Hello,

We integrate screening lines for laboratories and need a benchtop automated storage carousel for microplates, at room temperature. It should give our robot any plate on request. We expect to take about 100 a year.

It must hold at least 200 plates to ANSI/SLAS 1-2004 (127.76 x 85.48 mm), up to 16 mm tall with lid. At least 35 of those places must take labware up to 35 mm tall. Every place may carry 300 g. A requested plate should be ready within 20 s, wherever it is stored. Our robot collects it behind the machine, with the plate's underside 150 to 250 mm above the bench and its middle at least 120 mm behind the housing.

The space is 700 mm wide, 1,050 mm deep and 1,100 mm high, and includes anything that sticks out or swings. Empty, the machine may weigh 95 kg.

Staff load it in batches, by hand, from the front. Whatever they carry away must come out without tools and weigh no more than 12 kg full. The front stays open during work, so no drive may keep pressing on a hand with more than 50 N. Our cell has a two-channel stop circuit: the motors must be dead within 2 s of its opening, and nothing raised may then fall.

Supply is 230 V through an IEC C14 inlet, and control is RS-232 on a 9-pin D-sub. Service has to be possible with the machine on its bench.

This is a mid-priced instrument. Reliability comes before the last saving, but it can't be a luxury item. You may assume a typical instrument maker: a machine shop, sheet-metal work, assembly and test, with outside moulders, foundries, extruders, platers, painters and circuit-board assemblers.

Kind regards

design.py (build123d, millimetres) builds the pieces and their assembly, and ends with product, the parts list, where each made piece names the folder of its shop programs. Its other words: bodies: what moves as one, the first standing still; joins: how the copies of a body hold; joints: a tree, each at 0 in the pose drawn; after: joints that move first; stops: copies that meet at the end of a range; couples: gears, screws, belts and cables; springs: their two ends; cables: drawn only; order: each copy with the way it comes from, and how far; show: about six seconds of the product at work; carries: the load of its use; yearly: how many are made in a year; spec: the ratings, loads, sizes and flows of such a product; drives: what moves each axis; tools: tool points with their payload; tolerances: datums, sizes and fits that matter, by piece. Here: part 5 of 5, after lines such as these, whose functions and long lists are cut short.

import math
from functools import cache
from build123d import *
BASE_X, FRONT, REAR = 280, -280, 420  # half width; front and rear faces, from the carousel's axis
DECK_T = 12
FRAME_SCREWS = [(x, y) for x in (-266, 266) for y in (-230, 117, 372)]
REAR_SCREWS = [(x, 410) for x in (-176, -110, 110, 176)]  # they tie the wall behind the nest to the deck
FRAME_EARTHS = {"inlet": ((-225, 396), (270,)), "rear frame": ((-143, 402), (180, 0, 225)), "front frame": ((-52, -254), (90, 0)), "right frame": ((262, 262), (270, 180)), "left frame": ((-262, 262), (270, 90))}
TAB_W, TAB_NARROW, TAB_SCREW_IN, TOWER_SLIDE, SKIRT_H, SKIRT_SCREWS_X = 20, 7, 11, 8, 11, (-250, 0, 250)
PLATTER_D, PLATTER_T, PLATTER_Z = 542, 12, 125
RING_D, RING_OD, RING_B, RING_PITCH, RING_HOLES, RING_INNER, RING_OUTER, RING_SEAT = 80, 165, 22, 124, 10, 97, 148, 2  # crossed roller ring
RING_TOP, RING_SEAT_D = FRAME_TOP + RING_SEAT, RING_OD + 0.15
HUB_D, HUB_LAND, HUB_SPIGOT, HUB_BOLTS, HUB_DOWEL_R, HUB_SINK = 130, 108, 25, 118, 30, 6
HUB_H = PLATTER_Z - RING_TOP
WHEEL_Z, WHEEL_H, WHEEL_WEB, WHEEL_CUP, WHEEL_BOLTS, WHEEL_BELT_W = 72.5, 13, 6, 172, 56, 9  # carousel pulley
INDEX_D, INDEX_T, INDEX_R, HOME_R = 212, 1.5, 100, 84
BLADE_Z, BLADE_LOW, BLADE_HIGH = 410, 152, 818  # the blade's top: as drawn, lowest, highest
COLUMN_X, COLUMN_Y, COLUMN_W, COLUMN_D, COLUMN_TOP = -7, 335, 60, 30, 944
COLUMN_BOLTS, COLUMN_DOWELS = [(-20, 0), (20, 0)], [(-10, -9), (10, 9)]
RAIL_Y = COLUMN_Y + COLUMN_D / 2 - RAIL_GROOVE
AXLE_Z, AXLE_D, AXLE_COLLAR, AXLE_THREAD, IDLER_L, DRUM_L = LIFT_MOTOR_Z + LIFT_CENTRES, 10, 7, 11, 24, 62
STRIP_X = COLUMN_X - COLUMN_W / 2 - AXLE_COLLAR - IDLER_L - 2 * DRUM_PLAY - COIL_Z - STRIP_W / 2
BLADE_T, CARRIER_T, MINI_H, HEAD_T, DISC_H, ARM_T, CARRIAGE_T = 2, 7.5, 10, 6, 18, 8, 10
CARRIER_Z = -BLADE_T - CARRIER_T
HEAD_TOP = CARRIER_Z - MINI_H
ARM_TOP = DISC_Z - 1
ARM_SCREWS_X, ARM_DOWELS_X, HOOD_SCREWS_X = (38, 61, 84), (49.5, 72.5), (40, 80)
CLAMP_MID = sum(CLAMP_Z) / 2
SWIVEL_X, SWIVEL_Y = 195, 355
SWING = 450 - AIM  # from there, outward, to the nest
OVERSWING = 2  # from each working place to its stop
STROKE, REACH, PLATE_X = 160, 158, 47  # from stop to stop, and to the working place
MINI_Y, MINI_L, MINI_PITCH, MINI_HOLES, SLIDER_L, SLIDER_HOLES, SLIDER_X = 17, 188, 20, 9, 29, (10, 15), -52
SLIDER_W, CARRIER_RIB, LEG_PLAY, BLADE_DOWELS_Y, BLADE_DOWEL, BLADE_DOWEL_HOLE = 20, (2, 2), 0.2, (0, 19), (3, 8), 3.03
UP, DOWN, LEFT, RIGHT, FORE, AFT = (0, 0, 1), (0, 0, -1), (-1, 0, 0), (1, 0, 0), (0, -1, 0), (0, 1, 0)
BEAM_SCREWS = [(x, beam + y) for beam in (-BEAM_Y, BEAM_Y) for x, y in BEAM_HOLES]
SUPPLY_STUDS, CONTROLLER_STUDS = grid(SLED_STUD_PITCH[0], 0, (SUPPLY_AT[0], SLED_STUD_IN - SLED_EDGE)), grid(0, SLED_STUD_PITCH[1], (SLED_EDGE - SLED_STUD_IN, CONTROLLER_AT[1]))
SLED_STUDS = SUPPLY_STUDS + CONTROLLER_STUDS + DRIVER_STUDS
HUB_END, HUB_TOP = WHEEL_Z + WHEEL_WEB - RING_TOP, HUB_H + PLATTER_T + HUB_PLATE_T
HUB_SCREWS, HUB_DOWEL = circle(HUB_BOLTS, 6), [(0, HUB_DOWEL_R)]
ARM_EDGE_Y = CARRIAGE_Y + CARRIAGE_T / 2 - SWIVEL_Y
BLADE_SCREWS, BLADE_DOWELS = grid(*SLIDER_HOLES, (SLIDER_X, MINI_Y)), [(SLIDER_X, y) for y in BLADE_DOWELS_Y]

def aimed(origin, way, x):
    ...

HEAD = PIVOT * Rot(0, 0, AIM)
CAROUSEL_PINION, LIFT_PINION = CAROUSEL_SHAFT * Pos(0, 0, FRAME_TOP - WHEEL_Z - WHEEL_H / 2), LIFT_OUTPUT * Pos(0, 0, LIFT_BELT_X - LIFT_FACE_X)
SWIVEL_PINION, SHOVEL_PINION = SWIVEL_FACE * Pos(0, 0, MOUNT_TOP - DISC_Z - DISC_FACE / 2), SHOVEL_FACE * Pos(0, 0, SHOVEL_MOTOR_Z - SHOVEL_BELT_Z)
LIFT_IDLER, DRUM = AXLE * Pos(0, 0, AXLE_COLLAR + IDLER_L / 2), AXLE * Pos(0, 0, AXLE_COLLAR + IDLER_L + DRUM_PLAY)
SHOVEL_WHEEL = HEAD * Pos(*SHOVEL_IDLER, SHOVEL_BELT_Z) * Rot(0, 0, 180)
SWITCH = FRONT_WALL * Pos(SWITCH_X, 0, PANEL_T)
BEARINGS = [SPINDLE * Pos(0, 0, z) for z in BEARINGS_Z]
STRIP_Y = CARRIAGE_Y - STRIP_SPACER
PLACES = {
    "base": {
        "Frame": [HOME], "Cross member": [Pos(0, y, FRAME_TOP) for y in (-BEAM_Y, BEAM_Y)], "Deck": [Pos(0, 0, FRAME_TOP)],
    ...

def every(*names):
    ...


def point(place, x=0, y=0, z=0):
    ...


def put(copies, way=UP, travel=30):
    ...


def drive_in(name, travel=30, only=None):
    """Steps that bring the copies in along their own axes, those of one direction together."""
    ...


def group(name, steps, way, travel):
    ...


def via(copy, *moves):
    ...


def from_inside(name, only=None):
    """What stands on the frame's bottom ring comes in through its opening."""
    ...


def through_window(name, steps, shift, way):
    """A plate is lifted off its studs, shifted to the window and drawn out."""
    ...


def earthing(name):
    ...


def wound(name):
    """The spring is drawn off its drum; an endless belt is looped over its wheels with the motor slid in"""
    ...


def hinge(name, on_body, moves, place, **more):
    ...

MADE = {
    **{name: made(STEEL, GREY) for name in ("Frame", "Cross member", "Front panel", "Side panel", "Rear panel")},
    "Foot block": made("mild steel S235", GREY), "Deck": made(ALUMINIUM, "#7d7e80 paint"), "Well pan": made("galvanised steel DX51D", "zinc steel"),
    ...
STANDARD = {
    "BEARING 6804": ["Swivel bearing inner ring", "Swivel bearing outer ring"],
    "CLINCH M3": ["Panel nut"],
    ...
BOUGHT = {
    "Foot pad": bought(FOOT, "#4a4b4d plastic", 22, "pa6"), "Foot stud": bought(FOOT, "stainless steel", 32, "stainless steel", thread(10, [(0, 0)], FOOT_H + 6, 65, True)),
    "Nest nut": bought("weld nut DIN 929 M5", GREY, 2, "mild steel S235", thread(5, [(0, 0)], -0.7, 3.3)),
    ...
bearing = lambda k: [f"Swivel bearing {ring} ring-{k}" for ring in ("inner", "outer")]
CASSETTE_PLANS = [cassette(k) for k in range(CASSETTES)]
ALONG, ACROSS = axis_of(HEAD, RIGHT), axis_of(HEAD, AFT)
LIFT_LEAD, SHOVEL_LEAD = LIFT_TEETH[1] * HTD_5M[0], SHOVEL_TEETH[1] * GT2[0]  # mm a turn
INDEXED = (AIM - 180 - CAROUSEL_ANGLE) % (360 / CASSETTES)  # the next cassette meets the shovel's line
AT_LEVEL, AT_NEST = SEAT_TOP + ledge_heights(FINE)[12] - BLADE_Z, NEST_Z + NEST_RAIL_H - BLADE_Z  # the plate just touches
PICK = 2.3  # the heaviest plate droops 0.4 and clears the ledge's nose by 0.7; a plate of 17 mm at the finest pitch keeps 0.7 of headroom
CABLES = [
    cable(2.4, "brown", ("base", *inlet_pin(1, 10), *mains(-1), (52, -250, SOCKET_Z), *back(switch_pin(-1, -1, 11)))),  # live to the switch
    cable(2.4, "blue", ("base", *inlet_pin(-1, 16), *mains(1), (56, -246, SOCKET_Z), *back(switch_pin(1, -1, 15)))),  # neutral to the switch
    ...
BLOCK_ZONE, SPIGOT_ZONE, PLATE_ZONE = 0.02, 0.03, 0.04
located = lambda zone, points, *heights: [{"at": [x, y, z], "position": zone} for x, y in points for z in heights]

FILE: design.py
LOCATED = {
    "Blade": located(PLATE_ZONE, BLADE_DOWELS, -BLADE_T / 2), "Carrier": located(BLOCK_ZONE, [(0, y) for y in BLADE_DOWELS_Y], CARRIER_Z + CARRIER_T / 2),
    "Hub": located(BLOCK_ZONE, HUB_DOWEL, HUB_END + 2, HUB_H - 2) + located(SPIGOT_ZONE, [(HUB_SPIGOT / 2 - 0.015, 0)], HUB_END - 2, HUB_H + 2),
    **{name: located(PLATE_ZONE, [(0, 0), *HUB_DOWEL], z) for name, z in (("Index disc", -INDEX_T / 2), ("Carousel pulley", WHEEL_WEB / 2), ("Platter", PLATTER_T / 2))},
    "Column": located(BLOCK_ZONE, COLUMN_DOWELS, 2), "Deck": located(BLOCK_ZONE, [(COLUMN_X + x, COLUMN_Y + y) for x, y in COLUMN_DOWELS], DECK_T / 2),
    "Carriage plate": located(BLOCK_ZONE, [(x, CARRIAGE_T / 2) for x in ARM_DOWELS_X], ARM_TOP + 2), "Arm": located(BLOCK_ZONE, [(x - SWIVEL_X, ARM_EDGE_Y) for x in ARM_DOWELS_X], -ARM_T / 2)}

product = {
    "name": "Microplate storage carousel, half housed",
    "yearly": 100,
    "pieces": {**{name: {"folder": name.lower().replace(" ", "_"), **entry} for name, entry in MADE.items()},
               **{name: {"bought": size, "finish": "stainless steel"} for size, names in STANDARD.items() for name in names}, **BOUGHT},
    "bodies": {body: every(*names) for body, names in PLACES.items()},
    "joins": [
        *[["Frame-1", copy, "weld"] for copy in every("Cross member", "Foot block", "Nest nut")], *[["Tower shell-1", copy, "weld"] for copy in every("Tower cap", "Edge strip")],  # TIG seams; the nuts are projection welded
        *[["Frame-1", copy, "press"] for copy in every("Panel nut", "Tray nut") + every("Earth stud")[2:]], *[[copy, "Deck-1", "snap"] for copy in every("Trunk bush", "Sensor bush")], ["Grommet-1", "Post cover-1", "snap"],
        *[[holder, copy, "glue"] for holder, name in (("Frame-1", "Mains saddle"), ("Chain guide-1", "Guide clip"), ("Carriage plate-1", "Carriage clip"), ("Arm-1", "Arm clip"),
                                                    ("Reader bracket-1", "Head clip"), ("Tower shell-1", "Tower clip")) for copy in every(name)],
        *[[holder, copy, "press"] for holder, name in (("Controller plate-1", "Standoff"), ("Driver plate-1", "Driver stud"), ("Tray-1", "Plate stud"), ("Tower shell-1", "Hatch nut")) for copy in every(name)],
        ["Tray-1", "Earth stud-1", "press"], ["Tower shell-1", "Earth stud-2", "press"], ["Tower hatch-1", "Hatch stud-1", "press"],
        *[[panel, copy, "weld"] for panel, copy in zip(every("Front panel", "Rear panel", "Side panel"), every("Panel stud"))], ["Power switch-1", "Front panel-1", "snap"], ["Mains inlet-1", "Rear panel-1", "snap"],
        *[[holder, copy, "press"] for holder, name in (("Deck-1", "Column dowel"), ("Hub-1", "Hub dowel"), ("Arm-1", "Arm dowel"), ("Carrier-1", "Blade dowel")) for copy in every(name)],
        ["Head axle-1", "Axle circlip-1", "snap"], ["Arm-1", "Spindle-1", "press"], ["Spindle-1", "Spindle liner-1", "press"],
        *[["Blade-1", copy, "press"] for copy in every("Blade pin")], ["Microplate-1", "Blade-1", "rests"],
        *[join for joins, _ in CASSETTE_PLANS for join in joins]],
    "joints": [
        hinge("carousel", "base", "carousel", Pos(0, 0, RING_TOP - RING_B / 2)),
        {"name": "lift", "type": "slide", "on": "base", "moves": "carriage", "at": [COLUMN_X, RAIL_Y, BLADE_Z], "axis": UP, "range": [BLADE_LOW - BLADE_Z, BLADE_HIGH - BLADE_Z]},
        hinge("swivel", "carriage", "head", BEARINGS[1], range=[-OVERSWING, SWING + OVERSWING], after={"lift": AT_NEST + 8}),
        {"name": "shovel", "type": "slide", "on": "head", "moves": "shovel", "at": point(HEAD, SLIDER_X, MINI_Y, HEAD_TOP), "axis": ALONG, "range": [0, STROKE], "after": {"lift": AT_NEST + 8, "swivel": SWING}},
        hinge("carousel pinion", "base", "carousel pinion", CAROUSEL_PINION), hinge("lift pinion", "base", "lift pinion", LIFT_PINION), hinge("lift idler", "base", "lift idler", LIFT_IDLER),
        hinge("spring drum", "base", "drum", DRUM), hinge("swivel pinion", "carriage", "swivel pinion", SWIVEL_PINION),
        hinge("shovel pinion", "head", "shovel pinion", SHOVEL_PINION), hinge("shovel idler", "head", "shovel idler", SHOVEL_WHEEL),
        hinge("power switch", "base", "rocker", SWITCH * aimed((0, 0, 2), FORE, RIGHT), range=[0, 15], holds_by=["Switch rocker-1", "Power switch-1"])],
    "stops": [{"joint": "lift", "at": BLADE_LOW - BLADE_Z, "between": ["Carriage plate-1", "Lift buffer-1"]}, {"joint": "lift", "at": BLADE_HIGH - BLADE_Z, "between": ["Carriage plate-1", "Lift buffer-2"]},
              {"joint": "swivel", "at": -OVERSWING, "between": ["Dog-1", "Stop post-1"]}, {"joint": "swivel", "at": SWING + OVERSWING, "between": ["Dog-1", "Stop post-2"]},
              {"joint": "shovel", "at": 0, "between": ["Shovel block-1", "Shovel bumper-1"]}, {"joint": "shovel", "at": STROKE, "between": ["Shovel block-1", "Shovel bumper-2"]}],
    "couples": [
        {"follows": "carousel pinion", "drive": "carousel", "between": ["Carousel pinion-1", "Carousel pulley-1"], "belt": "Carousel belt-1"},
        {"follows": "lift pinion", "drive": "lift", "ratio": 360 / LIFT_LEAD, "between": ["Lift pinion-1", "Belt clamp-1"], "belt": "Lift belt-1"},
        {"follows": "lift idler", "drive": "lift pinion", "between": ["Lift idler-1", "Lift pinion-1"], "belt": "Lift belt-1"},
        {"follows": "spring drum", "drive": "lift", "between": ["Spring coil-1", "Balance spring-1"], "friction": True},  # one strip, which winds on the drum
        {"follows": "swivel pinion", "drive": "swivel", "between": ["Swivel pinion-1", "Swivel disc-1"], "belt": "Swivel belt-1"},
        {"follows": "shovel pinion", "drive": "shovel", "ratio": -360 / SHOVEL_LEAD, "between": ["Shovel pinion-1", "Belt jaw-1"], "belt": "Shovel belt-1"},
        {"follows": "shovel idler", "drive": "shovel pinion", "between": ["Shovel idler-1", "Shovel pinion-1"], "belt": "Shovel belt-1"}],
    "springs": [{"copy": "Balance spring-1", "from": ["base", [STRIP_X, COLUMN_Y + AXLE_D / 2, AXLE_Z]], "to": ["carriage", [STRIP_X, STRIP_Y, BLADE_Z + CLAMP_MID]]}],  # it pulls on the axle through its drum
    "drives": [
        # 180:1, the motor at 1080 rpm; the clutch slips at 9 N m, 34 N at the rim. A full store, 4.9 kg m2, holds 1 J and starts and stops in 1 s
        {"joint": "carousel", "by": ["Carousel gearbox-1", "Carousel shaft-1"], "rated": 8, "peak": 9, "speed": 36, "brake": False},
        # 3:1, 100 mm a turn; the peak is all that the motor has, and unpowered the brake holds 75 N. With the 9 N that the spring leaves, it presses down
        # with 37 N at most: 47 N/cm2 on a finger at the edge strips. With the blade under 230 it comes down at 50 mm/s, and when the encoder lags it backs off; if the carriage runs down on its own, the brake closes
        {"joint": "lift", "by": ["Lift gearbox-1", "Lift shaft-1"], "rated": 21, "peak": 28, "speed": 300, "brake": True},
        {"joint": "swivel", "by": ["Swivel gearbox-1", "Swivel shaft-1"], "rated": 1, "peak": 2, "speed": 120, "brake": False},  # 25:1, at 0.4 A, which the belt and the stops bear
        {"joint": "shovel", "by": ["Shovel motor-1", "Shovel shaft-1"], "rated": 13, "peak": 20, "speed": 200, "brake": False}],  # 29:1, 32 mm a turn, current limited
    "tools": [{"on": "Blade-1", "at": point(HEAD, PLATE_X), "payload_kg": 0.3}],
    "cables": CABLES,
    "tolerances": {name: {"features": features} for name, features in LOCATED.items()},
    "order": [  # the screws of the drives and of all that moves are set with thread locker
        put("Deck-1"), *drive_in("Column dowel"), *drive_in("Trunk bush"), *drive_in("Sensor bush"), *earthing("deck"), put(every("Hanger"), DOWN), *drive_in("Hanger screw"), put("Lift buffer-1"),
        put(every("Main bearing outer ring", "Main bearing inner ring"), DOWN), *drive_in("Outer ring screw"),
        *group("hub", [put("Hub-1"), *drive_in("Hub dowel")], UP, 60), *drive_in("Inner ring screw"),
        *group("carousel drive", [put(every("Carousel gearbox", "Carousel motor", "Carousel shaft")), put("Drive plate-1", DOWN, 50), *drive_in("Carousel gearbox screw"),
                                  put(every("Carousel pinion", "Slip hub"), DOWN), *drive_in("Carousel set screw", 10)], DOWN, 70), *drive_in("Drive plate screw"), put("Well pan-1", DOWN), *drive_in("Pan screw"),
        *drive_in("Shoulder screw", 15),
        *group("column", [put("Column-1"), *drive_in("Lift rail"), *drive_in("Lift rail screw"), put("Lift block-1", UP, 570), put("Lift block-2", UP, 500),
                          *drive_in("Stop plate"), *drive_in("Stop plate screw"), put("Lift buffer-2", DOWN),
                          *drive_in("Head axle", 70), *drive_in("Axle washer"), *drive_in("Axle screw"), put(every("Lift idler core", "Lift idler"), LEFT, 75),
                          *drive_in("Spring drum", 65), *drive_in("Spring coil", 55), *drive_in("Drum cheek"), *drive_in("Cheek screw"), *drive_in("Axle circlip", 10),
                          *drive_in("Lift sensor"), *drive_in("Lift sensor screw")], UP, 30), *drive_in("Column bolt", 35),
        *group("frame", [put("Frame-1"), *drive_in("Cross member"), *drive_in("Nest nut", 60), *from_inside("Foot block"), put(every("Earth stud")[2:], DOWN), *drive_in("Panel nut", 40), *from_inside("Tray nut"),
                         *[step for name in FRAME_EARTHS for step in earthing(name)], *from_inside("Mains saddle"), put(every("Foot pad", "Foot stud"), DOWN)], DOWN, 80),
        *drive_in("Deck screw", 90, range(len(FRAME_SCREWS + BEAM_SCREWS))), *[via(copy, (0, 0, -45), (0, -33, 0), (0, 0, -50)) for copy in every("Deck screw")[-len(REAR_SCREWS):]],
        put("Carousel pulley-1", DOWN), put("Index disc-1", DOWN), *drive_in("Pulley screw"),
        {"group": "tray", "steps": [put("Tray-1"), put(every("Plate stud") + ["Earth stud-1"], DOWN, 15), *earthing("tray")]}, via("@tray", (0, 0, -12), (2 * BASE_X, 0, 0)), *drive_in("Tray screw", 12),
        wound("Carousel belt"),  # from here on all goes in through the windows, as in service: the belt over the disc onto the pulley, then on the pinion
        {"group": "lift drive", "steps": [put(every("Lift gearbox", "Lift motor", "Lift shaft")), put("Lift bracket-1", RIGHT, 45), *drive_in("Lift gearbox screw"), *drive_in("Lift pinion", 40), *drive_in("Lift set screw", 10)]},
        via("@lift drive", (0, 5, 2.5), (52, 0, 0), (0, 130, 0)), *drive_in("Lift bracket screw"), wound("Lift belt"), *group("tensioner", [put("Tension screw-1"), put("Tension nut-1", DOWN)], UP, 35),
        *group("index", [put("Index bracket-1"), *drive_in("Index sensor", 15), *drive_in("Index sensor screw", 15), *drive_in("Index sensor nut", 15)], LEFT, 220), *drive_in("Index bracket screw"),
        *through_window("supply", [put("Supply plate-1"), *drive_in("Power supply"), *drive_in("Supply screw")], 75, FORE),
        *through_window("controller", [put("Controller plate-1"), put(every("Standoff"), DOWN, 15), *drive_in("Controller board"), *drive_in("Controller screw")], 0, RIGHT),
        *through_window("drivers", [put("Driver plate-1"), put(every("Driver stud"), DOWN, 15), *drive_in("Stepper driver"), *drive_in("Driver nut")], 0, LEFT),
        *[via(copy, (0, 0, 20), *[(-140 - x, 0, 0)] * (x < -140), (0, -60, 0)) for copy, (x, _) in zip(every("Knurled nut"), SUPPLY_STUDS)],
        *[via(copy, (0, 0, 20), (math.copysign(60, x), 0, 0)) for copy, (x, _) in list(zip(every("Knurled nut"), SLED_STUDS))[len(SUPPLY_STUDS):]],
        *group("front panel", [put("Front panel-1"), put("Panel stud-1", AFT), *earthing("front"), put(every("Power switch", "Switch rocker"), FORE),
                                put("Button collar-1", FORE), put("Stop button-1", FORE), put("Button nut-1", AFT)], FORE, 30),
        *group("rear panel", [put("Rear panel-1"), put("Panel stud-2", FORE), *earthing("rear"), *drive_in("Mains inlet", 40), put("Host socket-1", FORE), *drive_in("Jack screw"),
                              *drive_in("Round socket"), *drive_in("Nest socket"), put(every("Socket nut", "Nest socket nut"), FORE)], AFT, 40),
        *group("right panel", [put("Side panel-1"), put("Panel stud-3", LEFT), *earthing("right")], RIGHT, 30),
        *group("left panel", [put("Side panel-2"), put("Panel stud-4", RIGHT), *earthing("left")], LEFT, 30), *drive_in("Panel screw"),
        *group("carriage plate", [put("Carriage plate-1"), *drive_in("Lift dog"), *drive_in("Chain plate"), *drive_in("Chain plate screw")], AFT, 30), *drive_in("Block screw"), put("Clamp block-1", LEFT, 75), put("Belt clamp-1", FORE, 8), *drive_in("Clamp screw", 50),
        put("Spring spacer-1", FORE), wound("Balance spring"), *drive_in("Spring screw"), *drive_in("Carriage clip"), *drive_in("Carriage loom clamp"), *drive_in("Carriage loom screw"),
        *group("arm", [put("Arm-1"), *drive_in("Arm dowel"), put("Spindle-1", DOWN, 40), put("Spindle liner-1", DOWN, 40), put("Inner spacer-1"),
                       *group("disc", [put("Swivel disc-1"), put(bearing(1)), put("Inner spacer-2"), put("Outer spacer-1"), put(bearing(2))], UP, 30), *drive_in("Spindle nut", 10),
                       *group("swivel drive", [put(every("Swivel gearbox", "Swivel motor", "Swivel shaft")), put("Swivel mount-1", DOWN), *drive_in("Swivel gearbox screw"),
                                               *drive_in("Swivel pinion"), *drive_in("Swivel set screw", 10)], UP, 30), *drive_in("Swivel mount screw"), wound("Swivel belt"),
                       *drive_in("Stop post"), *drive_in("Stop post screw"), *drive_in("Swivel sensor"), *drive_in("Swivel sensor screw"), *drive_in("Arm clip")], DOWN, 30), *drive_in("Arm screw"),
        *drive_in("Carriage board spacer"), *drive_in("Carriage board"), *drive_in("Carriage board screw"), put("Hood-1", UP, 70), *drive_in("Hood screw"),
        *group("head", [put("Head plate-1"), *drive_in("Dog"), *drive_in("Shovel rail"), *drive_in("Shovel rail screw"), put("Shovel block-1", [-v for v in ALONG], 35),
                        *drive_in("Shovel bumper"), *drive_in("Bumper screw"),
                        *group("shovel drive", [put(every("Shovel motor", "Shovel shaft")), put("Shovel mount-1", DOWN), *drive_in("Shovel motor screw"), *drive_in("Shovel pinion"), *drive_in("Shovel set screw", 10)], UP, 30),
                        *drive_in("Shovel mount screw"), put(every("Shovel idler core", "Shovel idler")), *drive_in("Shovel idler screw"), wound("Shovel belt"),
                        *drive_in("Sensor shim"), *drive_in("Shovel sensor"), *drive_in("Shovel sensor screw"), *drive_in("Head loom clamp"), *drive_in("Head loom screw"),
                        *drive_in("Head board spacer"), *drive_in("Head board"), *drive_in("Head board screw")], UP, 30),
        *drive_in("Disc screw"), {"group": "carrier", "steps": [put("Carrier-1"), *drive_in("Blade dowel", 10)]}, via("@carrier", [20 * v for v in ALONG], (0, 0, 20)),
        via("Belt jaw-1", [1.5 * v for v in ACROSS], [10 * v for v in ALONG], (0, 0, 20)), *drive_in("Jaw screw", 10),
        {"group": "blade", "steps": [put("Blade-1"), *drive_in("Blade pin", 10)]}, via("@blade", (0, 0, 2.5), [20 * v for v in ALONG]), *drive_in("Blade screw", 15),
        *group("reader", [put("Reader bracket-1"), put(every("Barcode reader", "Reader window"), DOWN), *drive_in("Reader screw"), *drive_in("Head clip", 15),
                          *drive_in("Blade sensor", 15), *drive_in("Blade sensor screw", 15)], UP, 140), *drive_in("Bracket screw", 12),
        *drive_in("Guide foot"), *drive_in("Guide foot bolt", 75), put("Chain guide-1", RIGHT), *drive_in("Chain guide screw"), *drive_in("Guide clip"),
        *drive_in("Fixed chain end"), *drive_in("Fixed chain screw"), *drive_in("Chain nut"), *drive_in("Moving chain end"), *drive_in("Moving chain screw"),
        via("Microplate-1", (0, 0, 5), [200 * v for v in ALONG], (0, 0, 600)),  # in use the shovel fetches it
        *drive_in("Platter", 20), *drive_in("Hub plate"), *drive_in("Platter screw"),
        *drive_in("Seat guide"), *drive_in("Seat screw"),
        *[step for _, steps in CASSETTE_PLANS for step in steps],  # in the shop they go in last, each at the front as the carousel is turned
        {"group": "tower", "steps": [put("Tower shell-1"), put(every("Edge strip"), (-1, -1, 0), 10), put("Tower cap-1"), put("Earth stud-2", AFT, 15), *earthing("tower"), *drive_in("Hatch nut", 15), *drive_in("Tower clip", 15)]},
        via("@tower", (0, TOWER_SLIDE, 0), (0, 0, 860)), *drive_in("Tower screw", 15),
        *group("hatch", [put("Tower hatch-1"), put("Hatch stud-1", AFT, 15), *earthing("hatch")], AFT, 30), *drive_in("Hatch screw", 15),
        *drive_in("Nest block"), *drive_in("Nest block screw", 40),
        *group("nest post", [put("Nest shelf-1"), *drive_in("Nest post"), *drive_in("Post screw"), *group("post cover", [put("Post cover-1"), *drive_in("Grommet", 10)], RIGHT, 30),
                             *drive_in("Post cover screw")], UP, 30), *drive_in("Shelf screw"),
        *group("nest", [put("Nest floor-1"), put("Nest stem-1", DOWN), *drive_in("Floor screw"), *drive_in("Plate sensor"), *drive_in("Plate sensor screw"),
                        put("Nest rail-1", RIGHT), put("Nest rail-2", LEFT), *drive_in("Nest rail screw"), put(every("Nest guide")), *drive_in("Nest guide screw")], UP, 45), *drive_in("Stem set screw", 12), *drive_in("Round plug", 15), *drive_in("Nest plug", 15)],
    "show": [
        {"move": {"carousel": INDEXED, "lift": AT_LEVEL + PICK}, "seconds": 1.8}, {"move": {"shovel": REACH}, "seconds": 0.8}, {"move": {"lift": AT_LEVEL}, "seconds": 0.2},
        {"move": {"lift": AT_LEVEL + PICK}, "seconds": 0.2}, {"move": {"shovel": 0}, "seconds": 0.8}, {"move": {"lift": AT_NEST + 8, "carousel": INDEXED + 36}, "seconds": 2},
        {"move": {"swivel": SWING}, "seconds": 1.8}, {"move": {"shovel": REACH}, "seconds": 0.8}, {"move": {"lift": AT_NEST}, "seconds": 0.3}],
    "carries": [{"on": every("Cassette bottom"), "newtons": 825}],  # 280 plates of 300 g, when ten fine cassettes are fitted
    "spec": {"grams": 74000, "size": [563, 932, 968], "volts": 230, "watts": 150},
}
